**Portable inspection drone: product brief**

**Who needs it, and why**
- Line, mast and roof inspectors and rescue teams, who work day and night, often alone.
- They buy online. Returns come from arms broken in the carton and from parts the customer fitted wrongly.

**The product**
- A portable quadcopter with a scanning radar, a stabilised multi-sensor camera (zoom, thermal, wide, rangefinder) and a searchlight.

**Targets**
- 20,000 a year.
- Factory cost 3,500 euro with batteries and camera, for a selling price near 9,900 euro.
- Take-off mass, fully equipped: 9.5 kg at most.
- Payload rating 2.7 kg, counting radar, mounts, camera and lamp.
- 33 minutes of hover, fully equipped.
- Packed with legs and propellers on, radar and payloads off: inside 480 x 420 x 480 mm.
- Set up and packed without tools.
- No battery can go in the wrong way round. Its terminals are dead when it is off the aircraft.
- Survives landings at three times its weight.
- The camera sees all round, and from straight down to 25 degrees above the horizon.
- Senses obstacles on all six sides, and thin wires at its own height.

**Environment and standards**
- IP45; starts at -10 °C.
- Batteries pass UN 38.3 for shipping.
- Service and accessories connect by standard USB-C.

**Maker**
- A mid-sized electronics and equipment firm. In house or at regular suppliers: sheet metal, machining, forging, plastics and rubber moulding, casting in several metals, composites, extrusion, thermoforming, printing for small runs, heat treatment, finishing, circuit assembly, and the usual trade in motors, cells, bearings and optics.

**Design reasoning**

**What nine and a half kilograms asks of four rotors**

At the 9.5 kg limit each rotor lifts 9.5 x 9.81 / 4 = 23.3 N in hover. Climbing and gusts need about twice that. A landing at three times the weight puts 9.5 x 9.81 x 3 / 2 = 140 N on each of two legs.

Hover time is a question of disc area. With 533 mm propellers at my mass budget of 8.5 kg, the ideal power is 83 N x 6.2 m/s of downwash = 515 W. With 381 mm propellers it would be 515 x 533 / 381 = 720 W, before losses. So I take the 533 mm propellers, with blades that fold back for packing. I allow 1,010 W for everything.

With four rotors, one failed drive brings the aircraft down; nothing here prevents that. It needs a self-opening parachute that stops the rotors; size, least height and a place that leaves the upward sensors clear are to be worked out.

**Where the rotors stand**

The rotors are 895 mm apart on the diagonal. Front and rear motors on one side are 589 mm apart and canted 3 degrees away from each other, which leaves about 60 mm between blade tips. The motors hang under the arms, so the tops of the pods are free for the link and satellite antennas. The price is that the blades turn at the height of the gimbal bracket and pass its front dampers by about 20 mm.

Each drive is a direct outrunner of 130 rpm/V, giving 0.85 N m (26.7 N of thrust) continuously and 1.4 N m (45 N) at peak. At peak it takes 1.4 / 0.0735 = 19 A a phase. A stator 9 mm high would give 0.7 N m, or 22 N, and carry only 4 x 22 / 9.81 = 9.0 kg for long, half a kilogram short of the mass limit. So mine is 11 mm high: 0.7 x 11 / 9 = 0.85 N m, which carries 4 x 26.7 / 9.81 = 10.9 kg. The four motors weigh 0.14 kg more for it.

The blades are moulded in fibre-filled nylon. Laid-up carbon would be stiffer, but eight blades on each of 20,000 aircraft don't fit the cost.

**Arms that fold past each other**

Plug-in arms would pack smaller, but each carries power, signal and antenna leads, and loose arms get lost or swapped. Hinged arms stay wired. Each folds 118 degrees about a nearly upright pin. The rear pins are skewed 20 degrees so that those arms rise; the front pins are skewed 15 degrees so that those arms drop under them. The leads have 20 mm of slack in the tube, and the fold takes about 16.

On the 4 mm pin alone, only 1.2 N m of friction in its bushes would keep the arm from folding, so a sleeve with an M36 x 1.5 thread slides over the joint and pulls its end faces together. At peak thrust the hinge sees 45 x 0.268 = 12 N m. Keeping 33 x 26.6 mm faces shut needs 12 / 0.0068 = 1,760 N (6.8 mm is modulus over area). A hand turn of 2 N m gives only about 2 / (0.2 x 0.036) = 280 N, so one side may open slightly, even in hover (22 x 0.268 / 0.0068 = 870 N), and the sleeve then carries the rest in tension. Before release the clamping must be made firmer, or the nylon sleeve's strength, fatigue and creep worked out with the faces open. This is the joint I would test first. The sleeve needs a catch, lest it unscrew and the arm fold in flight; how it holds the sleeve at whatever angle a hand leaves it is to be worked out.

The arm tubes are bought carbon tube, 25 x 23 mm. At the root the peak stress is 45 x 255 / 435 = 26 MPa.

**A body that can be moulded**

At this volume large plastic pieces pay for their tools. The frame, spine, bulkhead and head floor are glass-filled nylon with 2.2 mm walls; the covers are PC-ABS. The arm sockets point four ways. Moulded whole, they would need four long slanting cores, so the frame is moulded open below and two skirts are welded on. Highly loaded small pieces, such as pods, hinge stubs, leg sockets and gimbal arms, are die-cast A380, machined only where they fit something.

**Two identical packs**

One large battery would need one case and one plug. Two give a second source: at a mean 274 / 5.935 = 46.2 V, hover takes 1,010 / 46.2 = 22 A, and each pack may deliver 30 A. At 9.5 kg it takes about 26 A, and more as the cells run down, so how long one pack can carry the aircraft is to be worked out. Each holds 274 Wh and measures 60 x 167 x 93 mm over its rails. The same pack fits either bay, so there is one spare to sell. A wide tail on its rail stops it from going in backwards. One lever blocks both packs and presses them against foam gaskets round their plugs.

The main switches sit inside the packs, so the terminals are dead as long as a pack is switched off. A 30 W heater foil warms 1.17 kg of cells by 20 K in about 1,170 x 20 / 30 = 780 s.

**Legs that take the landing**

The struts lean out 26 degrees to skids 380 mm apart. At 140 N the strut's top sees 140 x 0.101 = 14 N m, or 14,100 / 331 = 43 MPa in 22 x 20 mm carbon tube. The two inner screws of each leg socket share 140 x 99 / 45 = 308 N. Aluminium ties join the left and right sockets, so the plastic frame doesn't carry the splay alone.

**One joint, seven times**

Camera and lamp need pan, roll and tilt, and the radar needs a turning joint. Geared servos are cheap but have backlash that shows in a zoomed picture. I use direct drive, and one cartridge of 34 mm diameter for all seven places. It shares its 688 bearings with the rotor motors, which makes 22 of one size.

A direct motor can't hold an unbalanced load. With 0.06 N m and a head of about 0.5 kg, the centre of mass may lie 0.06 / (0.5 x 9.81) = 12 mm off the axis at most. So roll and tilt axes cross inside the payload. A small slip ring in each pan shaft keeps the leads from twisting with the pan. Both gimbals hang on four silicone dampers with anti-drop pins.

**Seeing wires, keeping out rain**

Each of the six sides has a camera pair and a range sensor. The radar stands above the head, higher than the antennas, so its beam passes over them. Its radome is unfilled ASA.

Foam strips close nose, head and camera, and mesh covers the vents. A fan draws air through the head, over the processor's heat sink and out at the belly. The 45 W searchlight has its own sink and fan.

**Assembly and service**

The frame is welded, then takes spine, bulkhead and boards. The wired arms are bonded and screwed in, then come leg sockets, head, belly, legs and bracket. The nose cover goes on when every lead is in. Radar, propellers, gimbals and batteries follow. Nose, head and belly come off with screws, the belly only after the gimbal bracket, and the gimbals twist off by hand.

**Check against the brief**

- **Mass:** to be weighed with the parachute. The budget without it is 8.5 kg; a piece-by-piece sum comes nearer 9.1 kg, still under 9.5.
- **Payload 2.7 kg:** missed. On the budget, which holds 2.05 kg of payload, it brings the aircraft to about 9.15 kg before the parachute; if the heavier sum holds, it is 9.75 kg, beyond the 9.5 kg limit. Then 0.25 kg plus the parachute's weight must come off; where is to be worked out. The drives carry the full 9.5 kg, which asks 23.3 N of each. The front pair's extra share of the gimbals stays within 26.7 N as long as the centre of mass lies less than 40 mm ahead of the rotors' middle (to be weighed).
- **Hover, 33 minutes:** missed. 548 / 1,010 = 0.54 h is just under 33 minutes even down to empty, with no reserve. At 9.1 kg it falls to about 29. Each 0.1 kg of parachute costs another half minute or so. More cells would use up the mass limit; will the buyer accept a shorter hover?
- **Packed size:** about 430 x 370 x 430 mm by estimate; to be tested on the first aircraft, with the parachute. In the carton only their bushes' friction holds the folded arms; an insert that supports them must be drawn and drop-tested.
- **No tools:** met. Arms, batteries and gimbals need none. Socket screws would need a key for the radar, so it stands on four M3 thumbscrews, which nylon washers keep in its feet when it is off. But camera and lamp fit each other's couplings, so the two must be keyed differently.
- **Batteries:** wrong fitting is prevented. Dead terminals: to be tested, as a pack pulled out while switched on relies on its own board to cut the power. UN 38.3 is to be tested.
- **Landing:** to be tested. The strut's 43 MPa is far below the few hundred that carbon tube bears, and 154 N a screw far below the 2,000 N of an M3; the inserts and the frame round the sockets aren't proven, and their stress must be calculated. On flat ground the skid joints clear the floor by only 0.25 mm, so the skids' end caps must be thicker.
- **Camera view:** missed in places. The joints cover it, with 320 degrees of pan each way and tilt from -120 to +30, but legs and lamp enter the picture when it looks back, and blades when it looks up past a front rotor. For these views the aircraft must turn to face its target, which is to be tested. The two gimbal arms reach 103 and 86 mm on axes 164 mm apart. With the lamp facing ahead, the camera's arm passes its fork by only about 1 mm, so the controller must turn the two together.
- **Obstacles:** all six sides are covered; finding thin wires is to be tested.
- **IP45 and -10 °C:** to be tested. The gimbal joints rely on narrow gaps, not on rubbing seals.
- **USB-C:** met for service, missed for accessories. The radar's plug is USB-C but carries 17 V and a CAN bus, and the gimbals have a coupling of their own. Port and radar must change to USB data and Power Delivery, which asks for a converter in the radar; its circuit and place are to be worked out. Will the buyer accept the gimbals' coupling?
- **Cost:** not costed; a priced parts list must be set against the 3,500 euro before release. The shared joint, the common bearing, moulded blades, bought tubes and a single battery type serve it.

The parachute, the sleeves' catches and firmer clamping, the couplings' keys, the thicker skid caps, the carton's insert and the USB change aren't in the model that follows yet, and the weight is still to come off. I hold its release for these, and for the buyer's answers on hover and coupling.

design.py (build123d, millimetres) builds the pieces and their assembly, and ends with product, the parts list, where each made piece names the folder of its shop programs. Its other words: bodies: what moves as one, the first standing still; joins: how the copies of a body hold; joints: a tree, each at 0 in the pose drawn; stops: copies that meet at the end of a range; followers: pushed along until they touch; springs: their two ends; cables: drawn only; order: each copy with the way it comes from, and how far; show: about six seconds of the product at work; yearly: how many are made in a year; spec: the ratings, loads, sizes and flows of such a product; drives: what moves each axis; tools: tool points with their payload; balances: it walks, flies, swims or balances. Part 1 of 4:

FILE: design.py
"""Folding inspection quadcopter with a scanning radar, a multi-sensor camera and a searchlight."""

import math
from functools import cache

from build123d import *


# ---- Layout: x right, y toward the nose. Fuselage heights count from the plane of the arms.
ARM_Z = 272
FRONT_ROTOR, FRONT_HEADING, FRONT_ARM = (364, 288), 32, 268
REAR_ROTOR, REAR_HEADING, REAR_ARM = (312, -299), -36, 255
FOLD, FOLD_SKEW = 118, {FRONT_ARM: 15, REAR_ARM: 20}  # the rear arms fold first and rise; the front ones drop under them
STOWED = {FRONT_ARM: (43, 122, 63), REAR_ARM: (70, 99, 86)}  # each hub's angle to its arm and its two blades' swings when they are laid back
CANT = 3  # of each rotor about its arm
SKID_X, SKID_Z, SKID_LENGTH, SKID_D, LEG_LEAN = 190, 12.5, 322, 20, 26
PAN_X, PAN_Y, PAN_Z = 82, 135, 180
RADAR_Y, RADAR_D, RADAR_HEIGHT, RADAR_TOP = 70, 75, 105.2, 280
DRAFT = 1
WALL, SKIN, CAST_WALL = 2.2, 1.8, 1.6  # filled nylon, covers, die castings
GLUE, RELIEF = 0.1, 3  # a bond line; the groove behind a thread
SEAL, SEAL_GAP, MESH = 1.5, 1, 0.4  # foam strip, the gap that it fills; vent mesh
PILOT = {2.2: 1.75, 2.9: 2.3}  # cored holes for tapping screws
CLEAR = {2: 2.4, 2.2: 2.6, 2.5: 2.9, 2.9: 3.3, 3: 3.4, 4: 4.5}
INSERT_D, INSERT_LENGTH = 4, 6
SEAT_PRESS, PIN_PRESS = 0.008, 0.01  # on the bearings' outer rings, which have shoulders, and on the m6 dowels
BEARING, JOURNAL = (8, 10.6, 16, 5), 7.99  # 688: bore, split, outside, width; its shaft, 8 g5
SEAT_SLIP, PRELOAD_GAP = 0.02, 1  # one outer ring of each pair slides on a wave washer until its retaining compound has set

# ---- Centre frame and belly. Corners are (x, y, radius); symmetric outlines list their right half.
DECK = [(36, -126, 6), (60, -93, 8), (60, 72, 12), (28, 128, 8)]
DECK_RIM, DECK_TOP, SKIRT_Y, SEAM_SLOPE = -19, 20, 66, 0.3
SOCKET_D, SOCKET_BORE, SOCKET_END = 34.5, 29, -24
SOCKET_ROOT = {FRONT_ARM: -106, REAR_ARM: -72}  # along the arm, from its hinge
BULGE_HALF, BULGE = 17, [(DECK_RIM, 91), (9, 78), (18, 64)]  # over each leg: height, outer x
DECK_WINDOW = (62, 26, 65)  # width, length, y: clears the arms' plugs, and draws the fan's air down between the two boards
SPINE_SCREWS = [(0, y) for y in (-100, -40, 20)]
BULKHEAD_SCREW, SPRUE_PIP = (48, 46.5), (13, 0)
LEG_SCREWS = [(46, 15), (46, -15), (55, 26), (55, -26)]
LEG_WEB = sorted(LEG_SCREWS, key=lambda spot: spot[1])  # carries the side wall past each leg's bulge
TIE_WIDTH, TIE_T = 8, 1.5
HANGER_SCREWS = [(40, 60), (16, 108)]
BELLY_SCREWS = [(24, -110), (46, -55), (46, 39)]
STRAP_SCREW = (18, 9)  # x, z on the nose
FC_Y, FC_Z, FC_SIZE, FC_HOLES = -47, 9, (62, 54), (54, 46)  # flight controller
BELLY_Z, BELLY_POD_Z = -23, -48
BELLY_POD = [(34, -72, 12), (34, 37, 8)]
BELLY_POD_FLOOR = [(28, -50, 10), (28, 33, 6)]
DOWN_CAMERAS, DOWN_RANGER, DOWN_LAMP = [(0, -38), (0, 22)], (-16, -8), (8, -8)
VENT_Y, VENT_LENGTH, VENT_PITCH, VENTS, PAYLOAD_LEAD = 83, 30, 6, 7, (33, 92)
BELLY_GROMMET = (4, 6)  # lead, hole

# ---- Battery bay
BAY_TOP, BAY_REAR, BAY_FRONT = 113, -126, 41
BAY_MID = (DECK_TOP + BAY_TOP) / 2
PACK_SEAM, PACK_OUT, PACK_IN, PACK_HEIGHT = 24, 44, 16, 87
PACK_RAIL, RAIL_PLAY, RAIL_HEIGHT = 1.5, 0.25, 2.5
GUIDE_MOUTH, GUIDE_THROAT, GUIDE_END, GUIDE_FLARES = -121, -101, 39, (7, -2)  # outward and inward
RAIL_TAIL, TAIL_LENGTH = 4.5, 8  # too wide for the guides, so that a pack won't go in back to front
SPINE_HALF, SPINE_REAR = 7.6, -122.6
LOCK_Z, LEVER_LENGTH, LEVER_WIDTH, LEVER_HUB, LEVER_HEIGHT = BAY_MID - 5, 40, 9, 14, 17
LOCK_POST_D, LOCK_POST, LOCK_SEAT, LEVER_PLAY, LEVER_RAMP = 6.2, 4.8, 0.9, 0.1, 1.2
DETENT_PCD, DETENT, DETENT_BALL, DETENT_FLOOR = 10.2, 0.45, 3, -8.8
SPRING_D, SPRING_WIRE, SPRING_COILS, SPRING_FITTED, SPRING_FREE = 2.9, 0.45, 10, 7.5, 10.3  # 7 N on each ball
SCALLOP_R, SCALLOP_DEPTH = 21.5, 2.6
CELL, CELLS, CELL_AT, CELL_PAD = (4.3, 142, 76), 12, (13.8, -48), 3
BMS_Y, BMS_SIZE = 27, (52, 76)
BLADE_PLUG, GAUGE_Y = (9, 26), 22
PLUG_GASKET, PLUG_GASKET_T, PLUG_WELL, CONTACT_FLOAT = (20, 38), 3, 2, 0.4
PACK_BAND, PACK_LIP = 31, 1.2

# ---- Nose
BULKHEAD_HALF, BULKHEAD_FRONT = 60, 51
NOSE_FOOT = [(59.5, 30), (59, 71, 14), (40, 106, 6), (33, 119, 3), (28, 128, 6)]
NOSE_CHEEK = [(59.5, 30), (59, 71, 14), (44, 111, 6), (36, 124, 3), (30, 134, 6)]
NOSE_BROW = [(59.5, 30), (59, 71, 14), (56, 122, 5), (37, 126, 3), (32, 139, 5)]
CHEEK_Z, BROW_Z = 98, 107
NOSE_SCREW = (33, 60)
STACK_Z, STACK_HOLES, STACK_BOARD = 63, (74, 62), (86, 74)
POWER_Y, LONG_SPACER, SHORT_SPACER, PCB = 53, 14, 8, 1.6
MAIN_Y = POWER_Y + PCB + LONG_SPACER
SINK_Y = MAIN_Y + PCB + SHORT_SPACER
SINK_BASE, FIN, FIN_PITCH = 4.5, 1.2, 5.2
FAN_Y, FAN, FAN_HOLES, FAN_HEIGHT = 94, 40, 32, 10

# ---- Head
HEAD = [(34, -126, 5), (57, -118, 6), (59, -80, 30), (59, 71, 30), (56, 122, 5), (37, 126, 2), (32, 139, 5)]
CROWN = [(31, -121, 5), (49, -114, 6), (51, -80, 30), (51, 71, 30), (47, 117, 5), (35, 123, 2), (29, 137, 5)]
SHOULDER_Z, HEAD_TOP, EYE_Z = 135, 142, 126
SLOPE_FROM, SLOPE_TO, NOSE_TOP = 66, 145, 137.5
TONGUE, TONGUE_Z = [(19, -106, 6), (25, -30, 4)], 145
FLOOR_TOP, FLOOR_INSET = BAY_TOP + WALL, SKIN + SEAL_GAP + 0.1  # the shell leans in over the seal
END_BASE, SIDE_BASE = 98, 120  # stereo bases
BAR_Z, BAR_LEG, BAR_WALL, BAR_END = 119, 12, 1.5, 5
BAR_SECTION = [(0, 0), (0, BAR_LEG), (-BAR_WALL, BAR_LEG), (-BAR_WALL, BAR_WALL), (-BAR_LEG, BAR_WALL), (-BAR_LEG, 0)]
BAR_FRONT, BAR_REAR, BAR_SIDE, BAR_SCREWS = 110, -104.5, 46, 60
WINDOW_D, WINDOW_T, PILOT_WINDOW_D = 11, 0.8, 17
RANGER_PITCH, RANGER_D, FRONT_RANGER = 10, 6.5, (-21, 124.6)
BUTTON_Y, BEACON_Y, UP_CAMERA_X, UP_RANGER_Y, PORT = -58, -14, 35, -90, (13, 12)
CAP_BEAD, CAP_EYE, CAP_ANCHOR = 0.15, (9.7, 0), (0, 2)  # the tether's ends, on the port cap and in the head
INLET = (14, 120, 22, 16)  # x, y, width, length
HEAD_SCREWS, HEAD_BOSS_Z = [(41, -79), (41, 80)], 124
RADIOS, RADIO_SIZE, RADIO_SCREWS = [(0, -10), (0, 48)], (54, 34), 48
FLOOR_HOLE = (0, 69.2, 67, 8)  # for the head's leads
RADAR_FEET, RADAR_FOOT_Z, RADAR_SEAT = [(44, 20), (38, 100)], 143, 161
RADAR_CLIP, RADAR_CLIP_ROOM = (2.2, 5, 1), 7  # keeps a thumbscrew in its post; the room lets the screw rise out of its insert
RADAR_NECK = RADAR_FOOT_Z - RADAR_SEAT - 2  # from the thumbscrew's head to the end of its thread, where the clip snaps into a neck

# ---- Arm hinge: z along the arm from the butt faces, y toward the fold
TUBE_D, TUBE_WALL = 25, 1
HINGE_D, PIN_OFFSET, PIN_D, PIN_LENGTH, LUG_R, LUG_ROOT, TONGUE_HALF = 33, 9.5, 4, 22, 4.5, 9, 4.5
BUSH_D, BUSH_FLANGE, BUSH_GRIP = 5.5, 0.5, 0.04
LOCK_THREAD, LOCK_PITCH, THREAD_FROM, THREAD_TO = 36, 1.5, -21, -11
STUB_END, STUB_BORE, STUB_FLATS = -50, 24.6, 20
KEY, KEY_LENGTH, KEY_X = 4, 7, 15  # round keys that clock the stub in its socket
STUB_SCREW, STUB_SEAT = -36, 18.2  # along the arm; from its axis to the screws' heads
TUBE_KEY, POD_PEG, POD_PEG_X = (3, 4), 4, -36  # clock the tubes at both ends
KNUCKLE_COLLAR, KNUCKLE_SHOULDER, KNUCKLE_END = 9, 13, 43
MITRE_DEPTH = 10.4  # of the faces that stop the fold; they end short of the stub's thread
SLEEVE_D, SLEEVE_FROM, SLEEVE_TO, SLEEVE_RIBS, SLEEVE_TRAVEL = 39, -30, 16, 8, 48

# ---- Pod: origin where the rotor's axis crosses the tube's, x outward
POD = [(-14.6, -20, 4), (35, -20, 19), (35, 20, 19), (-14.6, 20, 4)]
POD_TOP, POD_FLOOR, MOUNT_Z, SHIELD_D = 16, -21, -24, 65
CLAMP_FROM, TUBE_END, CLAMP_HALF, CLAMP_GAP = -44, -15, 15, 0.5
CLAMP_SCREWS = [(x, y) for x in (-39, -24) for y in (-16.5, 16.5)]
LID_SCREWS = [(-10.5, -15.5), (-10.5, 15.5)]
POD_RIBS, POD_RIB_TOP = [(x, y) for x in (-6, 3) for y in (-20.6, 20.6)], 8
ESC_SCREWS, ESC_Z = [(23, -9), (23, 9)], -13
ESC = [(-6, -16.5, 1), (31, -16.5, 16), (31, 16.5, 16), (5, 16.5, 1), (5, 12, 1), (-6, 12, 1)]
ESC_PAD = (16.5, 0, 5, 18)
PHASE_HOLES = [(x, 14) for x in (3, -1, -5)]
LENS = [(-5.5, -13, 3), (5.5, -13, 3), (6.5, POD_TOP), (-6.5, POD_TOP)]
GASKET, LID_Z, LID_T = 1.5, POD_TOP + 1, 2.8  # the foam is squeezed by a third
LID_LUG, LUG_FACE, LUG_DEPTH = (12, 12), 17, 5.4  # x, z of the side screws; y of the lugs
POD_GROMMET = (9, 12, 2.2)  # bore, hole, wall
MAST_X, MAST_D, MAST_Z = 17, 35, 24
POST = [(MAST_Z, 17.5, 17.5), (28, 17.3, 17.4), (36, 12.5, 15.5), (90, 9, 12.5), (92, 7.5, 11)]  # height, half length, half width
CAP_D, CAP_Z, CAP_TOP_D, CAP_TOP = 56, 32, 43, 70

# ---- Rotor drive and propeller
MOTOR_D, STATOR_D, STATOR_TOP, STATOR_HEIGHT, SLOTS, POLES = 67, 60, -32, 11, 24, 28
MOTOR_PCD, MOTOR_FLANGE, MOTOR_TUBE, SHIM = 26, 36, 20, 0.5
MOTOR_BEARINGS = (-27, -44)  # their undersides
RING_TOP, RING_FOOT, RING_WALL, BELL_Z = -27, -46.5, 1.2, -50
HUB_Z, HUB_SCREWS, PIVOT_X, PIVOT_D = -55, [(0, -10), (0, 10)], 18, 8
PROP_D, PROP_PITCH, ROOT_D, ROOT_T, STEEPEST = 533, 254, 22, 6, 22
WASHER_T, WAVE_GAP, WAVE_PRESS, PLATE_T = 1.6, 0.6, 0.15, 2.5  # wave springs are drawn flat, and into what they press
BLADE_Z = HUB_Z - WASHER_T - ROOT_T / 2
PLATE_Z = BLADE_Z - ROOT_T / 2 - WAVE_GAP
BLADE_TIP = PROP_D / 2 - PIVOT_X
BLADE = [  # from the pivot: station, leading edge, chord, core thickness, crown, share of the pitch angle
    (3, 9, 18, 4.2, 0.3, 0), (12, 9, 18, 4.0, 0.4, 0), (22, 10, 22, 3.2, 1.0, 0.4), (36, 14, 36, 1.7, 2.4, 0.85), (52, 17, 48, 1.0, 3.0, 1),
    (72, 18, 52, 0.9, 2.9, 1), (86, 17.7, 50.5, 0.9, 2.7, 1), (100, 17, 48, 0.9, 2.5, 1), (135, 15, 41, 0.9, 2.0, 1), (170, 12, 34, 0.9, 1.5, 1), (200, 9, 27, 0.9, 1.1, 1),
    (225, 6, 21, 0.9, 0.8, 1), (240, 2, 15, 0.9, 0.5, 1), (BLADE_TIP, -3, 8, 0.9, 0.2, 1)]
BLADE_EDGE = 0.9  # the thinnest trailing edge that the melt fills
BLADE_SWING = (-133.5, 133.5)  # until its shank meets the clamp plate or the hub

# ---- Leg: z up the strut from the skid's axis
STRUT_D, STRUT_FROM, STRUT_TO, TEE_TOP, TEE_LENGTH = 22, 13, 230, 36, 46
LEG_THREAD, LEG_PITCH, LEG_MOUTH, LEG_THREAD_TO = 30, 1.5, 233, 242
LEG_PIN, PLUG_TOP, BARREL_TOP, LEG_PLATE_T = 278, 281, 291, 4
STRUT_PIN, STRUT_PIN_D = 209, 3  # clocks the plug in the strut
LEG_PLATE = [(40, -31, 3), (59.5, -31, 3), (59.5, -BULGE_HALF, 2), (91, -BULGE_HALF, 16), (91, BULGE_HALF, 16), (59.5, BULGE_HALF, 2), (59.5, 31, 3), (40, 31, 3)]
COLLAR_D, COLLAR_FROM, COLLAR_THREAD, COLLAR_TO = 35, 227, 233.5, 243
FOOT_LENGTH, FOOT_END = 26, 3

# ---- Gimbal bracket, in the product's frame
TRUSS_T, STRUT_W = 5, 6
HANGER_TOP, HANGER_DROP, CRADLE_TOP, CRADLE_DROP = ARM_Z + BELLY_Z, 24, 224, 26
FRONT_TIP, REAR_TIP, STRAP_FOOT, APEX, KNEE = (84, 194), (160, 50), (18, 152), (80, 146), (80, 85)
HANGER_FLAT, CRADLE_FLAT, TRUSS_FOOT = (86, 158), (110, 157.5), (149, 185)  # x and y at which the slopes begin and end
DAMPER_NECK, DAMPER_D, DAMPER_TRAVEL = 8, 17, 3
COUPLING_D, COUPLING_PCD = 50, 34
STRAP_T, STRAP_HALF, STRAP_R, STRAP_SLOPE = 1.5, 23, 2, 55

# ---- Gimbal joint: z from the hub's shoulder to the base's
JOINT_D, JOINT_LENGTH, SPIGOT_D, JOINT_SCREWS = 34, 16, 30.3, [(-12, 0), (12, 0)]
JOINT_BEARINGS, IDLER_BEARING, IDLER_FROM, IDLER_PILOT = (SHIM, 10), (5, 6.9, 11, 5), 1.5, 10  # the idler's is a 685
JOINT_STATOR, JOINT_STACK, JOINT_TUBE = 29, (4.5, 9.5), 18
HUB_SPIGOT, HUB_PILOT, BASE_SPIGOT, JOINT_FLANGE, DRIVER_T = 2, 14, 1, 4, 1
ENCODER = (8, 12, 3)
PAN_RANGE, ROLL_RANGE, TILT_RANGE = (-325, 325), (-95, 65), (-125, 35)  # from stop to stop; the controller keeps 5 degrees inside
STOP_R, STOP_PIN, FINGER_W, FINGER_T, FINGER_REACH, FINGER_SEAT, FINGER_FLATS = 10.3, 2, 3, 1, 10, 9, 8
CAPSULE_D, CAPSULE_LENGTH, CAPSULE_FLANGE, CAPSULE_FLANGE_T = 6.4, 16, 7.8, 0.5  # the pan slip ring's housing
SPINDLE_D, SPINDLE_FLATS, SPINDLE_COLLAR, SPINDLE_CHAMFER = 4.5, 3.8, 0.5, 0.3  # its standing part
STAY_T, STAY_HEEL, STAY_THROAT, STAY_REACH, STAY_GAP, STAY_PRONG = 0.5, 4.5, 8.4, 13.5, 6.8, 2  # the fork that holds this spindle
CUP_DEPTH, CUP_GRIP, CHANNEL_END, COVER_END, COVER_T = 10, 7.8, 10.2, 11.7, 0.6
ARM_HALF, YOKE_HALF, YOKE_GAP, YOKE_END, YOKE_FLOOR = 9.5, 11, 14, 8.5, 2.5
CAMERA = dict(half=45, high=36, front=51, rear=56, swing=67, drop=98, elbow=34, boss=6, screw=(38.5, 29.5))
LAMP = dict(half=35, high=37, front=36, rear=33, swing=50, drop=79, elbow=27, boss=19, screw=(28.5, 30.5))
OPTICS = {"zoom": (14, 9, 36), "thermal": (-22, 13, 22), "laser": (14, -22, 13), "wide": (-20, -17, 13)}  # across, up, barrel
OPTIC_BODIES = {"zoom": (38, 38, 82), "thermal": (26, 26, 32), "laser": (28, 16, 44), "wide": (16, 16, 18)}
CAMERA_BOARD, CAMERA_HOLES, CAMERA_BOARD_Y = (62, 50), (54, 42), 46
BEAM_PITCH, BEAM_D, LED_Y, LED_BOARD, LED_SCREWS = 29, 26, 18, (48, 54), [(0, -23), (0, 23)]
LED_PAD, LAMP_SINK_SIZE, SINK_LEDGES = 0.5, (44, 66), (6, 10.5, 15, 19.5)  # the sink lies on ribs of the front shell, which shares its heat

# ---- Where the leads plug in
SENSOR_SOCKETS = {"left": -26, "front": -15, "pilot": -5.5, "up": 4, "rear": 15, "right": 26}  # x on the main board's top edge
SERVICE_SOCKETS = {"left port": -24.3, "satellite receiver": -16.2, "link radio": -8.1, "top beacon": 0, "button": 8.1, "right port": 16.7, "fan": 24.3}  # behind them
LOWER_SOCKETS = {"camera": -23, "down": -8.8, "flight controller": 2, "bottom beacon": 10.2, "lamp": 23}  # on its bottom edge
ARM_OUTLETS, FC_SOCKETS = (7.3, 21.9), (14, 15)  # x for the rear and the front arms
LINK_WAYS, LINK_PITCH = 10, 2
ESC_SUPPLY, ESC_SIGNAL, ESC_PHASES, PHASE_SOCKET, MAST_LEAD = 5.5, -2.5, [(15, -4.6), (15, 0), (15, 4.6)], 9, 10
DRIVER_SOCKET, LAMP_SOCKET, STATOR_LEAD = 10.5, 4.5, (7.2, 10.3)
INERTIAL, INERTIAL_AT, PROCESSOR = 22, (13, 0), (44, 36)
CAMERA_SOCKETS = {"zoom": (12, 17), "thermal": (23, 12), "laser": (-12, -19), "wide": (17, -17), "gimbal": (12, -3), "drives": (24, -3)}  # x, z; none lies behind the zoom block
CELL_LEADS, HEATER_LEAD = [(0, 30), (0, -30), (32, 0)], (37.5, 22)  # x, z of plus, minus and the balance loom

REAR_VIEW = Plane.XZ  # x, z; its normal points aft
FRONT_VIEW = Plane((0, 0, 0), (-1, 0, 0), (0, 1, 0))  # -x, z; its normal points ahead
SIDE_VIEW = Plane.YZ  # y, z; its normal points right
CUT, KEEP = Mode.SUBTRACT, Mode.INTERSECT


# ---- Features that the pieces share; each works in the part that is being built
def lean(height, angle=DRAFT):
    return abs(height) * math.tan(math.radians(angle))


def whole(half):
    """A symmetric outline from its right half."""
    return [*half, *((-x, *rest) for x, *rest in reversed(half))]


def both(*spots):
    return [(side * x, y) for x, y in spots for side in (1, -1)]


def oblong(width, length, radius=0, x=0, y=0):
    return [(x + i * width / 2, y + j * length / 2, radius) for i, j in ((1, -1), (1, 1), (-1, 1), (-1, -1))]


def corners(width, length, x=0, y=0):
    return [c[:2] for c in oblong(width, length, 0, x, y)]


def polar(radius, angle):
    return radius * math.cos(math.radians(angle)), radius * math.sin(math.radians(angle))


def circle(diameter, count, start=0):
    return [polar(diameter / 2, start + 360 * k / count) for k in range(count)]


def arc(radius, start, end):
    """An arc about the origin, as corners of an outline."""
    step = (end - start) / 4
    bends = [(*polar(radius / math.cos(math.radians(step / 2)), start + (k + 0.5) * step), radius - 0.05) for k in range(4)]
    return [polar(radius, start), *bends, polar(radius, end)]


def outline(points, inset=0):
    """A face through corners (x, y, radius), its edges moved in by inset."""
    spots = [Vector(p[0], p[1]) for p in points]
    hand = math.copysign(1, sum(a.cross(b).Z for a, b in zip(spots, spots[1:] + spots[:1])))
    bends = []
    for k, spot in enumerate(spots):
        come, go = (spot - spots[k - 1]).normalized(), (spots[(k + 1) % len(spots)] - spot).normalized()
        turn = math.atan2(come.cross(go).Z, come.dot(go))
        spot += Vector(-(come + go).Y, (come + go).X) * (hand * inset / (1 + come.dot(go)))
        if len(points[k]) < 3 or not points[k][2]:
            bends.append([spot])
            continue
        radius = max(points[k][2] - inset * math.copysign(1, turn * hand), 0.3)
        run = radius * math.tan(abs(turn) / 2)
        bends.append([spot - come * run, spot + (go - come).normalized() * (radius / math.cos(turn / 2) - radius), spot + go * run])
    edges = []
    for bend, following in zip(bends, bends[1:] + bends[:1]):
        edges += [Edge.make_three_point_arc(*bend)] if len(bend) == 3 else []
        edges.append(Edge.make_line(bend[-1], following[0]))
    return Face(Wire(edges))


def pad(points, start, end, on=Plane.XY, mode=Mode.ADD, inset=0):
    """An outline extruded from one height to another."""
    return extrude(on.offset(start) * outline(points, inset), end - start, dir=on.z_dir, mode=mode)


def tiers(points, levels, on=Plane.XY, mode=Mode.ADD):
    """A ruled loft through levels (height, inset) of an outline; a level may bring an outline of its own."""
    return loft([on.offset(z) * outline(own[0] if own else points, inset) for z, inset, *own in levels], ruled=True, mode=mode)


def drafted(points, start, end, on=Plane.XY, mode=Mode.ADD, angle=DRAFT):
    """An outline that narrows from start to end."""
    return tiers(points, [(start, 0), (end, lean(end - start, angle))], on, mode)


def turned(profile, at=((0, 0),), on=Plane.XY, mode=Mode.ADD):
    """A profile of (radius, height, corner radius), revolved at each spot."""
    solid = Solid.revolve(Plane.XZ * outline(profile), 360, Axis.Z)
    return add([on.location * Pos(*spot) * solid for spot in at], mode=mode)


def peg(diameter, start, end, at=((0, 0),), on=Plane.XY, mode=Mode.ADD, angle=0):
    """A round boss that narrows by angle from start to end; a negative angle widens it."""
    tip = diameter / 2 - lean(end - start, angle)
    return turned([(0, start), (diameter / 2, start), (tip, end), (0, end)], at, on, mode)


def bore(diameter, start, end, at=((0, 0),), on=Plane.XY, angle=0):
    return peg(diameter, start, end, at, on, CUT, angle)


def ring(inside, outside, start, end, at=((0, 0),), on=Plane.XY, mode=Mode.ADD):
    return turned([(inside / 2, start), (outside / 2, start), (outside / 2, end), (inside / 2, end)], at, on, mode)


def screw_bosses(screw, tip, root, at, on=Plane.XY):
    """Bosses for tapping screws, cored down to the wall."""
    peg(2.2 * screw, tip, root + math.copysign(0.3, root - tip), at, on, angle=-DRAFT)
    bore(PILOT[screw], tip, root, at, on)


def insert_holes(mouth, floor, at, on=Plane.XY):
    """Seats for M3 heat-set inserts, with a slimmer core behind them."""
    seat = mouth + math.copysign(INSERT_LENGTH + 1, floor - mouth)
    turned([(0, mouth), (INSERT_D / 2, mouth), (INSERT_D / 2, seat), (1.9, seat), (1.9 - lean(floor - seat, 0.6), floor), (0, floor)], at, on, CUT)


def gate_flat(height, on):
    """A small flat on a round rim, where the gate is trimmed"""
    split(bisect_by=on.offset(height), keep=Keep.BOTTOM)


def facing(origin, normal, across=None):
    return Plane(origin, across, normal).location


# ---- Where the limbs stand
def arm_places(rotor, heading, length, side):
    """The hinge's and the pod's place, and the rotor's sense from above."""
    front = math.copysign(1, heading)
    out = Vector(side * math.cos(math.radians(heading)), math.sin(math.radians(heading)))
    level = facing((side * rotor[0], rotor[1], ARM_Z), (0, 0, 1), out)
    sense = int(front * side)
    hinge = level * Pos(-length, 0, 0) * Rot(90 + 90 * sense + side * FOLD_SKEW[length], 0, 0) * facing((0, 0, 0), (1, 0, 0), (0, 0, -1))
    return dict(hinge=hinge, pod=level * Rot(sense * CANT, 0, 0), length=length, sense=sense, side=side)


BODY = Pos(0, 0, ARM_Z)
ARMS = {
    "front right": arm_places(FRONT_ROTOR, FRONT_HEADING, FRONT_ARM, 1),
    "front left": arm_places(FRONT_ROTOR, FRONT_HEADING, FRONT_ARM, -1),
    "rear right": arm_places(REAR_ROTOR, REAR_HEADING, REAR_ARM, 1),
    "rear left": arm_places(REAR_ROTOR, REAR_HEADING, REAR_ARM, -1),
}
LEGS = [Rot(0, 0, turn) * Pos(SKID_X, 0, SKID_Z) * Rot(0, -LEG_LEAN, 0) for turn in (0, 180)]
LEG_SEAT = Plane(LEGS[0].inverse() * BODY * Pos(0, 0, DECK_RIM))  # the frame's rim, seen from a leg
HEAD_FACES = {"front": FRONT_VIEW, "rear": REAR_VIEW, "right": SIDE_VIEW, "left": Plane((0, 0, 0), (0, -1, 0), (-1, 0, 0))}
EYES = {  # stereo base, face of the bar, seat of the windows, range sensor, its shoulder
    "front": (END_BASE, BAR_FRONT, 124.5, (-FRONT_RANGER[0], FRONT_RANGER[1], 90), 136.6),
    "rear": (END_BASE, -BAR_REAR, 123.5, (0, EYE_Z, 0), 123.7),
    "right": (SIDE_BASE, BAR_SIDE, 58, (0, EYE_Z, 0), 56.7),
    "left": (SIDE_BASE, BAR_SIDE, 58, (0, EYE_Z, 0), 56.7),
}
BARS = {name: facing(face.z_dir * EYES[name][1] + Vector(0, 0, BAR_Z), (0, 0, 1), -face.x_dir) for name, face in HEAD_FACES.items()}
BAR_HOLES = both((BAR_SCREWS / 2, -7.5))
FAN_SCREWS = both((FAN_HOLES / 2, FAN_Y - FAN_HOLES / 2))
RADIO_HOLES = both(*((RADIO_SCREWS / 2, y) for _, y in RADIOS))
STACK_SPOTS = corners(*STACK_HOLES, y=STACK_Z)
FRAME_INSERTS = [(DECK_RIM + TIE_T, both(*LEG_SCREWS[:2])), (DECK_RIM, both(*LEG_SCREWS[2:])), (BELLY_Z, both(*HANGER_SCREWS))]


# ---- Fuselage
def deck_room(wall, mode):
    rise = DECK_TOP - wall - DECK_RIM
    tiers(whole(DECK), [(DECK_RIM - 1, wall), (DECK_TOP - wall - 1, wall + lean(rise)), (DECK_TOP - wall, wall + lean(rise) + 1)], mode=mode)


def leg_bulges(wall, mode):
    for turn in (0, 180):
        shape = lambda x: [(36, -BULGE_HALF), (x, -BULGE_HALF, 16), (x, BULGE_HALF, 16), (36, BULGE_HALF)]
        levels = [(z - wall * k / 2, wall + lean(z - DECK_RIM), shape(x)) for k, (z, x) in enumerate(BULGE)]
        tiers(None, levels, Plane.XY.rotated((0, 0, turn)), mode)


def socket_planes():
    return [(Plane(BODY.inverse() * arm["hinge"]), SOCKET_ROOT[arm["length"]]) for arm in ARMS.values()]


def stub_seats(plane, radius):
    """Level planes, their normals through a socket's upper and lower screw, where they are at this radius."""
    spots = [plane.from_local_coords((x, 0, STUB_SCREW)) for x in (radius, -radius)]
    return [Plane((spot.X, spot.Y, 0), plane.z_dir, (0, 0, spot.Z)) for spot in spots]


def stub_bosses(plane):
    with BuildPart() as bosses:
        for seat in stub_seats(plane, STUB_SEAT):
            peg(10, 10, STUB_SEAT + 3, on=seat, angle=3)
        pad(oblong(2 * STUB_SEAT, SOCKET_D), STUB_END, SOCKET_END, plane, KEEP)
    return bosses.part


@cache
def frame_shell(floored=False):
    """The deck with its four arm sockets, hollowed for the centre frame or, down to a floor, for the skirts."""
    with BuildPart() as shell:
        tiers(whole(DECK), [(DECK_RIM, lean(DECK_RIM, 0.6)), (0, 0), (DECK_TOP - 0.8, lean(DECK_TOP)), (DECK_TOP, 1)])
        leg_bulges(0, Mode.ADD)
        for plane, root in socket_planes():
            peg(SOCKET_D, SOCKET_END, root - 3, on=plane)
            add(stub_bosses(plane))
        if floored:
            tiers(whole(DECK), [(DECK_RIM + WALL, WALL + lean(DECK_RIM, 1.7)), (0.5, WALL + lean(DECK_RIM))], mode=CUT)
        else:
            deck_room(WALL, CUT)
            leg_bulges(WALL, CUT)
        for plane, root in socket_planes():
            bore(SOCKET_BORE, SOCKET_END, root - 6, on=plane, angle=0.6)
            peg(KEY - GLUE, STUB_END - 8, STUB_END + KEY_LENGTH - 0.5, both((KEY_X, 0)), plane)
            for seat in stub_seats(plane, (SOCKET_BORE / 2 + STUB_SEAT) / 2):
                drafted(oblong(4.05, 5.7, 2), 11, STUB_SEAT + 3, seat, CUT, angle=-0.6)
    return shell.part


def skirt_room(end, mode):
    pad([(end * y, z) for y, z in ((SKIRT_Y, 0), (200, 0), (200, -30), (SKIRT_Y - 30 * SEAM_SLOPE, -30))], -200, 200, SIDE_VIEW, mode)


def make_front_skirt(end=1):
    """The lower half of two sockets and the floor that closes the deck to a box between them; welded on, as no slide draws aslant"""
    floor = DECK_RIM + WALL
    with BuildPart() as skirt:
        add(frame_shell(floored=True))
        pad(oblong(VENT_PITCH * VENTS, VENT_LENGTH - 4, 6, y=VENT_Y), DECK_RIM, floor, mode=CUT)
        pad(oblong(FC_SIZE[0] + 3, FC_SIZE[1] + 3, 4.5, y=FC_Y), DECK_RIM, floor, mode=CUT)
        bore(11.2, DECK_RIM, floor, both(*BELLY_SCREWS) + SPINE_SCREWS)
        bore(8.6, DECK_RIM, floor, both(*HANGER_SCREWS, PAYLOAD_LEAD))
        skirt_room(end, KEEP)
    return skirt.part


def make_rear_skirt():
    return make_front_skirt(-1)


def pack_guides(start, end):
    """A pair of ribs for each pack's rail, flared at the mouth."""
    for side in (1, -1):
        for flare in GUIDE_FLARES:
            x, rib = PACK_SEAM + math.copysign(PACK_RAIL + RAIL_PLAY, flare), math.copysign(1.6, flare)
            flank = [(x + flare, GUIDE_MOUTH), (x, GUIDE_THROAT), (x, GUIDE_END)]
            pad([(side * u, y) for u, y in flank] + [(side * (u + rib), y) for u, y in reversed(flank)], start, end)


def make_centre_frame(machined=True):
    ceiling = DECK_TOP - WALL
    with BuildPart() as frame:
        add(frame_shell())
        for end in (1, -1):
            skirt_room(end, CUT)
        pack_guides(DECK_TOP, DECK_TOP + RAIL_HEIGHT)
        peg(4, DECK_TOP, DECK_TOP + RAIL_HEIGHT, [SPRUE_PIP])
        pad(oblong(*DECK_WINDOW[:2], 4, y=DECK_WINDOW[2]), ceiling, DECK_TOP, mode=CUT)
        bore(CLEAR[2.9], ceiling, DECK_TOP, SPINE_SCREWS + both(BULKHEAD_SCREW))
        for side in (1, -1):
            knots = [Vector(side * x, y) for x, y in LEG_WEB]
            for start, end in zip(knots, knots[1:]):
                drafted(oblong((end - start).length, WALL), DECK_RIM + TIE_T + 0.2, ceiling + 0.3, Plane((start + end) / 2, end - start, (0, 0, 1)), angle=-0.6)
        for x, y in both(*((x + 1.8, y) for x, y in LEG_SCREWS[2:])):
            drafted(oblong(3.6, 7.2, 0, x, y), DECK_RIM, ceiling + 0.3, angle=-0.6)  # joins the outer bosses to the wall
        for tip, spots in FRAME_INSERTS:
            peg(7.6, tip, ceiling + 0.3, spots, angle=-0.6)
            insert_holes(tip, ceiling, spots)
        screw_bosses(2.9, 4, ceiling, both(*BELLY_SCREWS))
        screw_bosses(2.2, FC_Z, ceiling, corners(*FC_HOLES, y=FC_Y))
        for x, _ in both(STRAP_SCREW):
            drafted(oblong(6, 10, 1, x, DECK[-1][1] - 6.2), ceiling + 0.3, STRAP_SCREW[1] - 3.2)
        if machined:
            bore(PILOT[2.9], DECK[-1][1] - 12, DECK[-1][1], both(STRAP_SCREW), FRONT_VIEW)
    return frame.part


TIE, TIE_HOLES = oblong(2 * LEG_SCREWS[0][0] + TIE_WIDTH + 2, TIE_WIDTH, 3), both((LEG_SCREWS[0][0], 0))


def make_leg_tie():
    """Keeps the legs from splaying; the inner leg screws clamp it between frame and sockets"""
    with BuildPart() as tie:
        pad(TIE, 0, TIE_T)
        bore(CLEAR[3], 0, TIE_T, TIE_HOLES)
    return tie.part


def belly_form(wall, mode):
    top = DECK_RIM + bool(wall)
    tiers(whole(DECK), [(top, 0.35 + wall), (DECK_RIM - 1 + wall / 3, 0.4 + wall), (BELLY_Z + wall, 3.4 + wall / 3)], mode=mode)
    floor = whole(BELLY_POD_FLOOR)
    tiers(whole(BELLY_POD), [(BELLY_Z + wall + 0.2, wall * 1.2), (BELLY_POD_Z + 2 + wall / 2, wall * 1.1, floor), (BELLY_POD_Z + wall, 2 + wall / 2, floor)], mode=mode)


def ranger_holes(x, y, turn):
    return [(x + u, y + v) for u, v in circle(RANGER_PITCH, 2, turn)]


def camera_seats(face, inward, at):
    """A window's recess outside a level wall, and a socket for the camera's barrel inside it."""
    peg(11.6, face + inward * 5.5, face + inward, at, angle=-DRAFT)
    bore(8 + GLUE, face, face + inward * 5.5, at)
    bore(WINDOW_D + 2 * GLUE, face, face + inward * WINDOW_T, at)


def make_belly_cover():
    with BuildPart() as cover:
        belly_form(0, Mode.ADD)
        belly_form(SKIN, CUT)
        peg(9.6, 4, BELLY_Z + 1, both(*BELLY_SCREWS), angle=-DRAFT)
        bore(6.4, 4 - SKIN, BELLY_Z, both(*BELLY_SCREWS), angle=-DRAFT)
        bore(CLEAR[2.9], 4 - SKIN, 4, both(*BELLY_SCREWS))
        bore(8.2, BELLY_Z, DECK_RIM, both(*HANGER_SCREWS))
        for side in (1, -1):
            drafted(oblong(30, 63, 3, side * 54.6), BELLY_Z - 0.1, DECK_RIM + 0.1, mode=CUT)
        with BuildSketch(Plane.XY.offset(BELLY_Z)):
            with Locations((0, VENT_Y)), GridLocations(VENT_PITCH, 0, VENTS, 1):
                SlotOverall(VENT_LENGTH, 3, rotation=90)
        extrude(amount=SKIN, mode=CUT)
        bore(BELLY_GROMMET[1], BELLY_Z, BELLY_Z + SKIN, both(PAYLOAD_LEAD))
        camera_seats(BELLY_POD_Z, 1, DOWN_CAMERAS)
        bore(RANGER_D + GLUE, BELLY_POD_Z, BELLY_POD_Z + SKIN, ranger_holes(*DOWN_RANGER, 90))
        bore(20 + 2 * GLUE, BELLY_POD_Z, BELLY_POD_Z + SKIN, [DOWN_LAMP])
    return cover.part


DETENTS = [(0, LOCK_Z + side * DETENT_PCD / 2) for side in (1, -1)]


def make_spine():
    length, height, middle = BAY_FRONT - SPINE_REAR, BAY_TOP - DECK_TOP, (BAY_FRONT + SPINE_REAR) / 2
    bays = [SPINE_REAR + WALL / 2, *(y for _, y in SPINE_SCREWS), BAY_FRONT - WALL / 2]
    with BuildPart() as spine:
        edge = lean(SPINE_HALF, 0.6)
        tiers(oblong(length, height, 1, middle, BAY_MID), [(-SPINE_HALF, edge), (0, 0), (SPINE_HALF, edge)], SIDE_VIEW)
        for rear, front in zip(bays, bays[1:]):
            for side in (1, -1):
                drafted(oblong(front - rear - 1.6, height - 4, 3, (rear + front) / 2, BAY_MID), side * SPINE_HALF, side * WALL / 2, SIDE_VIEW, CUT)
        for face, inward in ((DECK_TOP, 1), (BAY_TOP, -1)):
            peg(6.8, face, face + inward * 11, SPINE_SCREWS)
            bore(PILOT[2.9], face, face + inward * 9, SPINE_SCREWS)
        lock = [(0, LOCK_Z)]
        peg(15, LOCK_SEAT - SPINE_REAR, -SPINE_REAR - 1, lock, REAR_VIEW)
        peg(5.6, -SPINE_REAR - 1, DETENT_FLOOR - SPINE_REAR - 1.4, DETENTS, REAR_VIEW)
        peg(LOCK_POST_D, LOCK_POST - SPINE_REAR, -SPINE_REAR - 7, lock, REAR_VIEW)
        bore(PILOT[2.9], LOCK_POST - SPINE_REAR, -SPINE_REAR - 5, lock, REAR_VIEW)
        bore(DETENT_BALL + 0.1, DETENT_FLOOR - SPINE_REAR, LOCK_SEAT - SPINE_REAR, DETENTS, REAR_VIEW, angle=-0.3)
        side = LEVER_WIDTH / 2
        stop = [(-7.4, side), (-6, side), (-side, 6), (-side, 12), (-7.4, 12)]  # ends the lever's quarter turn both ways
        pad([(x, LOCK_Z + z) for x, z in stop], -SPINE_REAR - 1, -SPINE_REAR + 3.6, REAR_VIEW)
    return spine.part


def make_battery_lever():
    """Its ramps press both packs into their gaskets; two sprung balls click into its dimples."""
    seat = LOCK_POST - LOCK_SEAT - LEVER_PLAY
    with BuildPart() as lever:
        tiers(oblong(LEVER_LENGTH, LEVER_WIDTH, 3.5), [(0, LEVER_RAMP), (LEVER_RAMP, 0), (3, 0), (LEVER_HEIGHT - 1, 0.8), (LEVER_HEIGHT, 1.8)])
        peg(LEVER_HUB, 0, LEVER_HEIGHT - 3, angle=DRAFT)
        for side in (1, -1):
            drafted(oblong(10, 4.2, 1.8, side * 12.4), 0, LEVER_HEIGHT - 2, mode=CUT, angle=1.5)
        bore(9.4, seat, LEVER_HEIGHT, angle=-DRAFT)
        bore(LOCK_POST_D + 0.25, 0, seat)
        bore(2.2, 0, DETENT + 0.1, circle(DETENT_PCD, 4), angle=50)
    return lever.part


def make_lever_spring():
    with BuildPart() as spring:
        ring(SPRING_D - 2 * SPRING_WIRE, SPRING_D, 0, SPRING_FITTED)
    return spring.part


GASKET_RIM, GASKET_HOLE = oblong(*PLUG_GASKET, 4), oblong(BLADE_PLUG[0] - 0.6, BLADE_PLUG[1] - 0.6, 1)


def make_plug_gasket():
    """Seals a battery plug to the bulkhead and to its pack, which it presses back against the lever"""
    with BuildPart() as gasket:
        pad(GASKET_RIM, 0, PLUG_GASKET_T)
        pad(GASKET_HOLE, 0, PLUG_GASKET_T, mode=CUT)
    return gasket.part


def make_bulkhead():
    back = BAY_FRONT + WALL
    plan = oblong(2 * BULKHEAD_HALF, BAY_TOP - DECK_TOP, 1.5, y=BAY_MID)
    with BuildPart() as bulkhead:
        drafted(plan, BULKHEAD_FRONT, BAY_FRONT, FRONT_VIEW, angle=0.6)
        tiers(plan, [(BULKHEAD_FRONT, WALL), (back, WALL + 0.2)], FRONT_VIEW, CUT)
        for face, inward in ((DECK_TOP, 1), (BAY_TOP, -1)):
            for x, _ in both(BULKHEAD_SCREW):
                drafted(oblong(6.4, 9.5, 1, x, face + inward * 5.8), back - 0.3, BULKHEAD_FRONT - 1, FRONT_VIEW)
            peg(6, face, face + inward, both(BULKHEAD_SCREW))
            bore(PILOT[2.9], face, face + inward * 9, both(BULKHEAD_SCREW))
        peg(7.6, POWER_Y, back - 0.3, STACK_SPOTS, FRONT_VIEW, angle=-DRAFT)
        insert_holes(POWER_Y, back, STACK_SPOTS, FRONT_VIEW)
        for x in (-PACK_SEAM, 0, PACK_SEAM):
            pad(oblong(6, 64, 2, x, BAY_MID), BAY_FRONT, BAY_FRONT + 0.3, FRONT_VIEW, CUT)  # clears the gate marks of packs and spine
        for side in (1, -1):
            well = oblong(*PLUG_GASKET, 4, side * PACK_SEAM, BAY_MID)
            tiers(well, [(back, -WALL), (back + PLUG_WELL, -1)], FRONT_VIEW)
            tiers(well, [(BAY_FRONT, -0.3), (BAY_FRONT + PLUG_WELL, -0.1)], FRONT_VIEW, CUT)
            pad(oblong(BLADE_PLUG[0] + 0.6, BLADE_PLUG[1] + 0.6, 1, side * PACK_SEAM, BAY_MID), BAY_FRONT, back + PLUG_WELL, FRONT_VIEW, CUT)
    return bulkhead.part


def nose_form(wall, mode):
    past = bool(wall)
    levels = [(DECK_TOP - 1 - past, NOSE_FOOT), (CHEEK_Z + wall / 2, NOSE_CHEEK), (BROW_Z + wall / 2, NOSE_BROW), (BAY_TOP + 1 + past, NOSE_BROW)]
    tiers(None, [(z, wall, whole(half)) for z, half in levels], mode=mode)


def nose_rim(gap, mode):
    """All that keeps this gap to the deck, the bulkhead and the head."""
    pad(oblong(4 * BULKHEAD_HALF, BAY_TOP - DECK_TOP - 2 * gap, y=BAY_MID), BULKHEAD_FRONT + gap, 150, FRONT_VIEW, mode)

def make_nose_cover():
    seat = SINK_Y + SINK_BASE
    with BuildPart() as wells:
        peg(9.4, seat, 140, both(NOSE_SCREW), FRONT_VIEW, angle=-0.6)
        nose_form(SKIN / 2, KEEP)
    with BuildPart() as cover:
        nose_form(0, Mode.ADD)
        nose_form(SKIN, CUT)
        nose_rim(SEAL_GAP, KEEP)
        add(wells.part)
        bore(6.2, seat + SKIN, 140, both(NOSE_SCREW), FRONT_VIEW, angle=-0.6)
        bore(CLEAR[3], seat, seat + SKIN, both(NOSE_SCREW), FRONT_VIEW)
    return cover.part


def make_head_floor():
    bar_spots = [tuple((place * Pos(*hole)).position)[:2] for place in BARS.values() for hole in BAR_HOLES]
    with BuildPart() as floor:
        pad(whole(HEAD), BAY_TOP, FLOOR_TOP, inset=FLOOR_INSET)
        pack_guides(BAY_TOP - RAIL_HEIGHT, BAY_TOP)
        screw_bosses(2.9, HEAD_BOSS_Z, FLOOR_TOP, both(*HEAD_SCREWS))
        screw_bosses(2.2, BAR_Z, BAY_TOP + 1, bar_spots + RADIO_HOLES)
        peg(6.4, BAR_Z, BAY_TOP + 1, FAN_SCREWS, angle=-DRAFT)
        bore(PILOT[2.9], BAY_TOP, BAR_Z, FAN_SCREWS)
        bore(FAN - 4, BAY_TOP, FLOOR_TOP, [(0, FAN_Y)])
        bore(CLEAR[2.9], BAY_TOP, FLOOR_TOP, SPINE_SCREWS + both(BULKHEAD_SCREW))
        pad(oblong(*FLOOR_HOLE[2:], 2, *FLOOR_HOLE[:2]), BAY_TOP, FLOOR_TOP, mode=CUT)
    return floor.part


@cache
def head_form(wall):
    """The head's body, or with a wall the room inside it."""
    top = HEAD_TOP - wall
    with BuildPart() as form:
        tiers(whole(HEAD), [(BAY_TOP - bool(wall), wall), (SHOULDER_Z - wall / 2, wall + lean(SHOULDER_Z - BAY_TOP)), (top, wall * 0.6, whole(CROWN))])
        pad([(0, top), (SLOPE_FROM, top, 900), (SLOPE_TO, NOSE_TOP - wall), (SLOPE_TO, 160), (0, 160)], -70, 70, SIDE_VIEW, CUT)
        tiers(whole(TONGUE), [(top - 0.5, wall * 0.8), (TONGUE_Z - wall, 2 + wall * 0.8)])
    return form.part


def make_head_shell():
    ceiling = HEAD_TOP - SKIN
    with BuildPart() as shell:
        add(head_form(0))
        for name in ("front", "rear"):
            base, _, seat, *_ = EYES[name]
            turned([(0, 98), (7, 98), (10, 112), (9.6, seat + 1.5), (8.6, seat + 3), (0, seat + 3)], both((base / 2, EYE_Z)), HEAD_FACES[name])
        turned([(0, 136), (11, 136), (10.4, 141), (0, 141)], [(0, EYE_Z - 1)], FRONT_VIEW)
        add(head_form(SKIN), mode=CUT)
        for name, face in HEAD_FACES.items():
            base, bar, seat, ranger, shoulder = EYES[name]
            recess = WINDOW_D / 2 + GLUE
            turned([(0, bar + 8), (4, bar + 8), (4.3, seat), (recess, seat), (recess, seat + 1), (recess + 1.8, seat + 3.1), (0, seat + 3.1)], both((base / 2, EYE_Z)), face, CUT)
            bore(RANGER_D + GLUE, shoulder - 1, shoulder + 4, ranger_holes(*ranger), face)
        bore(14, 135, 141, [(0, EYE_Z - 1)], FRONT_VIEW)
        bore(PILOT_WINDOW_D + 2 * GLUE, 139, 141, [(0, EYE_Z - 1)], FRONT_VIEW)
        peg(9.6, HEAD_BOSS_Z, ceiling, both(*HEAD_SCREWS), angle=-DRAFT)
        bore(6.4, HEAD_BOSS_Z + SKIN, HEAD_TOP, both(*HEAD_SCREWS), angle=-DRAFT)
        bore(CLEAR[2.9], HEAD_BOSS_Z, HEAD_BOSS_Z + SKIN, both(*HEAD_SCREWS))
        turned([(0, RADAR_FOOT_Z - 10), (3.9, RADAR_FOOT_Z - 10), (4.05, ceiling), (4, RADAR_FOOT_Z), (0, RADAR_FOOT_Z)], both(*RADAR_FEET))
        insert_holes(RADAR_FOOT_Z, RADAR_FOOT_Z - 8.5, both(*RADAR_FEET))
        camera_seats(HEAD_TOP, -1, both((UP_CAMERA_X, BEACON_Y)))
        bore(RANGER_D + GLUE, ceiling, TONGUE_Z, ranger_holes(0, UP_RANGER_Y, 0))
        bore(16 + 2 * GLUE, ceiling, TONGUE_Z, [(0, BUTTON_Y)])
        bore(20 + 2 * GLUE, ceiling, HEAD_TOP, [(0, BEACON_Y)])
        bore(1.2, ceiling, HEAD_TOP, [CAP_ANCHOR])
        for side in (1, -1):
            pad(oblong(12 + 2 * GLUE, 6 + 2 * GLUE, 2.5, side * PORT[0], PORT[1]), ceiling, HEAD_TOP, mode=CUT)
            pad(oblong(*INLET[2:], 2, side * INLET[0], INLET[1]), SHOULDER_Z, HEAD_TOP, mode=CUT)
    return shell.part


def make_stereo_bar(base=END_BASE):
    """An angle that keeps two cameras in line; they are bonded to its upright leg."""
    with BuildPart() as bar:
        pad(BAR_SECTION, -base / 2 - BAR_END, base / 2 + BAR_END, SIDE_VIEW)
        bore(CLEAR[2.2], 0, BAR_WALL, BAR_HOLES)
    return bar.part


def make_side_stereo_bar():
    return make_stereo_bar(SIDE_BASE)


def sink_section(width, fins, height):
    comb = [(x + u, v) for x in fins for u, v in ((FIN / 2, SINK_BASE), (FIN / 2, height), (-FIN / 2, height), (-FIN / 2, SINK_BASE))]
    return [(-width / 2, 0), (width / 2, 0), (width / 2, SINK_BASE), *comb, (-width / 2, SINK_BASE)]


MAIN_SINK = sink_section(82, [FIN_PITCH * k for k in range(5, -6, -1)], 16)
LAMP_SINK = sink_section(LAMP_SINK_SIZE[0], [side * (4.2 + FIN_PITCH * k) for side, ks in ((1, range(3, -1, -1)), (-1, range(4))) for k in ks], 39)


def make_heat_sink():
    with BuildPart() as sink:
        pad(MAIN_SINK, -STACK_BOARD[1] / 2, STACK_BOARD[1] / 2)
        bore(CLEAR[3], 0, SINK_BASE, corners(*STACK_HOLES), FRONT_VIEW)
        bore(3, 0, SINK_BASE, both((NOSE_SCREW[0], NOSE_SCREW[1] - STACK_Z)), FRONT_VIEW)
    return sink.part


def make_beacon_lens():
    """z = 0 is the inside of the wall that it looks through; the lamp board closes its back."""
    with BuildPart() as lens:
        turned([(8.5, -2.5), (12, -2.5), (12, 0), (10, 0), (10, 2.5), (7, 4), (6, 9, 3), (0, 9), (0, 7.5), (4.7, 7.5, 1.8), (5.7, 3), (8.4, 1.6)])
    return lens.part


USB_MOUTH = oblong(8.34, 2.56, 1.2)  # USB-C receptacle


def make_port_cap():
    """A bead grips the receptacle; it has a lift tab at one end, and at the other an eye for its tether."""
    with BuildPart() as cap:
        tiers(oblong(17, 11, 4), [(0, 0), (1, 0.05), (1.6, 0.7)])
        pad(oblong(6, 6, 2, -9), 0.8, 1.6)
        peg(4, 0, 1, [CAP_EYE])
        bore(1.2, 0, 1, [CAP_EYE])
        tiers(USB_MOUTH, [(0, 0), (-1.2, 0), (-1.6, -CAP_BEAD), (-3, -CAP_BEAD), (-4, 0.2)])
        pad(oblong(6.8, 0.8), -4, -0.8, mode=CUT)  # clears the receptacle's tongue
    return cap.part


# ---- Battery: x outward from the seam, z from its middle
def pack_half(depth, edge):
    """One half of the pack's case, with its share of the rails, the board's slots and the socket's notch."""
    way = math.copysign(1, depth)
    plan = oblong(BAY_FRONT - BAY_REAR, PACK_HEIGHT, 3, (BAY_FRONT + BAY_REAR) / 2)
    taper = lean(depth, 0.6)
    with BuildPart() as half:
        tiers(plan, [(0, 0), (depth - way * edge, taper), (depth, taper + edge)], SIDE_VIEW)
        rail = (BAY_TOP - DECK_TOP) / 2 - 0.15
        with BuildPart() as rails:
            tail = [(RAIL_TAIL, -122), (RAIL_TAIL, TAIL_LENGTH - 122), (PACK_RAIL, TAIL_LENGTH - 120)] if way > 0 else [(PACK_RAIL, -122)]
            pad([(way * x, y) for x, y in ((0, -122), *tail, (PACK_RAIL, 30), (0.8, 38), (0, 38))], -rail, rail)
            tiers([(-122, -rail), (33, -rail), (38, 3.5 - rail), (38, rail - 3.5), (33, rail), (-122, rail)], [(0, 0), (way * PACK_RAIL, 0), (way * RAIL_TAIL, 0.05)], SIDE_VIEW, KEEP)
        add(rails.part)
        tiers(plan, [(0, SKIN), (depth - way * (edge + 0.9), SKIN + taper), (depth - way * SKIN, taper + edge + 0.9)], SIDE_VIEW, CUT)
        if way > 0:
            pad(plan, 0, PACK_LIP + 0.15, SIDE_VIEW, CUT, inset=0.92)
        else:
            pad(plan, 0, PACK_LIP, SIDE_VIEW, inset=1)  # locates the halves for welding
            pad(plan, 0, PACK_LIP, SIDE_VIEW, CUT, inset=SKIN)
        for y in (BMS_Y - 0.75, BMS_Y + PCB + 0.75):
            for side in (1, -1):
                drafted(oblong(1.3, 7, 0, y, side * 37), depth - way * (SKIN - 0.3), depth - way * 10, SIDE_VIEW, angle=0.6)
        pad(oblong(BLADE_PLUG[0] + 0.2, BLADE_PLUG[1] + 0.2, 1), BAY_FRONT - 3, BAY_FRONT, FRONT_VIEW, CUT)
    return half.part


def make_battery_case():
    with BuildPart() as case:
        add(pack_half(PACK_OUT, 2.5))
        bore(7 + GLUE, PACK_OUT - SKIN, PACK_OUT, [(GAUGE_Y, 0)], SIDE_VIEW)
        pad(oblong(1.2, 78, 0, PACK_BAND), PACK_OUT - 0.4, PACK_OUT, SIDE_VIEW, CUT)
    return case.part


def make_battery_lid():
    """Its scallop clears the lever whichever way up the pack goes in."""
    span = 2 * (SCALLOP_R + BAY_MID - LOCK_Z)
    with BuildPart() as lid:
        add(pack_half(-PACK_IN, 1.2))
        drafted(oblong(4, span + 3, 1, BAY_REAR + 2.9), SKIN - 0.3 - PACK_IN, -0.8, SIDE_VIEW, angle=0.6)
        floor = Plane((0, BAY_REAR + SCALLOP_DEPTH, 0), (1, -lean(1, 0.6), 0), (-lean(1, 0.6), -1, 0))
        drafted(oblong(2 * SCALLOP_R, span, SCALLOP_R - 0.5, -PACK_SEAM), SCALLOP_DEPTH + 0.5, 0, floor, CUT)
    return lid.part


# ---- Arm hinge
def hinge_relief(way, lugs, gaps):
    """Opens one half of the hinge for the fold; way is the side of the butt faces that it lies on, lugs and gaps are spans along the pin."""
    half, full = math.radians(FOLD / 2), math.radians(FOLD)
    pad([(PIN_OFFSET, 0), (PIN_OFFSET + MITRE_DEPTH / math.tan(half), way * MITRE_DEPTH), (PIN_OFFSET + 7.4, way * MITRE_DEPTH), (PIN_OFFSET + 7.4, 0)], -20, 20, SIDE_VIEW, CUT)
    room, swung = LUG_R + 0.3, Vector(math.sin(full), -way * math.cos(full))
    aside = Vector(-swung.Y, swung.X) * (way * room)
    sweep = [(PIN_OFFSET + v.X, v.Y) for v in (aside, aside + swung * 12, swung * 12 - aside, -aside)]
    for start, end in gaps:
        bore(2 * room, start, end, [(PIN_OFFSET, 0)], SIDE_VIEW)
        pad(sweep, start, end, SIDE_VIEW, CUT)
    near, far, tip, root = PIN_OFFSET - LUG_R, PIN_OFFSET + LUG_R, -way * LUG_R, way * LUG_ROOT
    for start, end in lugs:
        with BuildPart() as lug:
            tiers(oblong(end - start, HINGE_D, 0, (start + end) / 2, PIN_OFFSET), [(root, -lean(LUG_ROOT - LUG_R, 0.6)), (tip - way, lean(2 * LUG_R + 1, 0.6))])
            pad([(near - 0.2, root), (near, tip, LUG_R - 0.05), (far, tip, LUG_R - 0.05), (far + 0.2, root)], -20, 20, SIDE_VIEW, KEEP)
            peg(HINGE_D - 0.5, root, tip - way, mode=KEEP, angle=0.6)
        add(lug.part)


EAR = TONGUE_HALF + BUSH_FLANGE + 0.05
SPIGOT_R = SOCKET_BORE / 2 - GLUE
STUB = [(SPIGOT_R - 0.8, STUB_END), (SPIGOT_R - 0.27, STUB_END + 0.5), (SPIGOT_R, SOCKET_END), (16.6, SOCKET_END), (16.6, THREAD_FROM - 0.6), (LOCK_THREAD / 2, THREAD_FROM),
        (LOCK_THREAD / 2, THREAD_TO - 1), (HINGE_D / 2 + 0.15, THREAD_TO + 0.5), (HINGE_D / 2, 0)]


def make_hinge_stub(machined=True):
    with BuildPart() as stub:
        turned([*STUB, (STUB_BORE / 2 + 1, 0), (STUB_BORE / 2 + 0.8, 2 - LUG_ROOT), (STUB_BORE / 2 - 0.6, -LUG_ROOT), (STUB_BORE / 2, STUB_END)])
        with BuildPart() as flats:  # thicken the wall for the two screws
            peg(STUB_BORE + 1, STUB_END, -LUG_ROOT)
            drafted(oblong(STUB_FLATS, HINGE_D), -LUG_ROOT, STUB_END, mode=CUT, angle=-0.8)
        add(flats.part)
        hinge_relief(-1, [(EAR, 16), (-16, -EAR)], [(-EAR - 0.2, EAR + 0.2)])
        bore(KEY, STUB_END + KEY_LENGTH, STUB_END, both((KEY_X, 0)), angle=-DRAFT)
        if machined:
            bore(4, -20, 20, [(0, STUB_SCREW)], SIDE_VIEW)
            bore(PIN_D - PIN_PRESS, -20, 20, [(PIN_OFFSET, 0)], SIDE_VIEW)
    return stub.part


def make_hinge_knuckle(machined=True):
    spigot = TUBE_D / 2 - TUBE_WALL - 0.05
    with BuildPart() as knuckle:
        turned([(13, 0), (HINGE_D / 2, 0), (HINGE_D / 2 - 0.15, KNUCKLE_COLLAR), (TUBE_D / 2 - 0.15, KNUCKLE_SHOULDER), (spigot, KNUCKLE_SHOULDER), (spigot - 0.3, KNUCKLE_END - 0.5),
                (spigot - 0.7, KNUCKLE_END), (9.6, KNUCKLE_END), (8.9, LUG_ROOT), (12.8, 6)])
        hinge_relief(1, [(-TONGUE_HALF, TONGUE_HALF)], [(TONGUE_HALF - 0.2, 20), (-20, 0.2 - TONGUE_HALF)])
        drafted(oblong(TUBE_KEY[0], 1.4, 0, 0, spigot), KNUCKLE_SHOULDER, KNUCKLE_SHOULDER + TUBE_KEY[1])  # clocks the tube
        if machined:
            bore(BUSH_D, -TONGUE_HALF, TONGUE_HALF, [(PIN_OFFSET, 0)], SIDE_VIEW)
    return knuckle.part
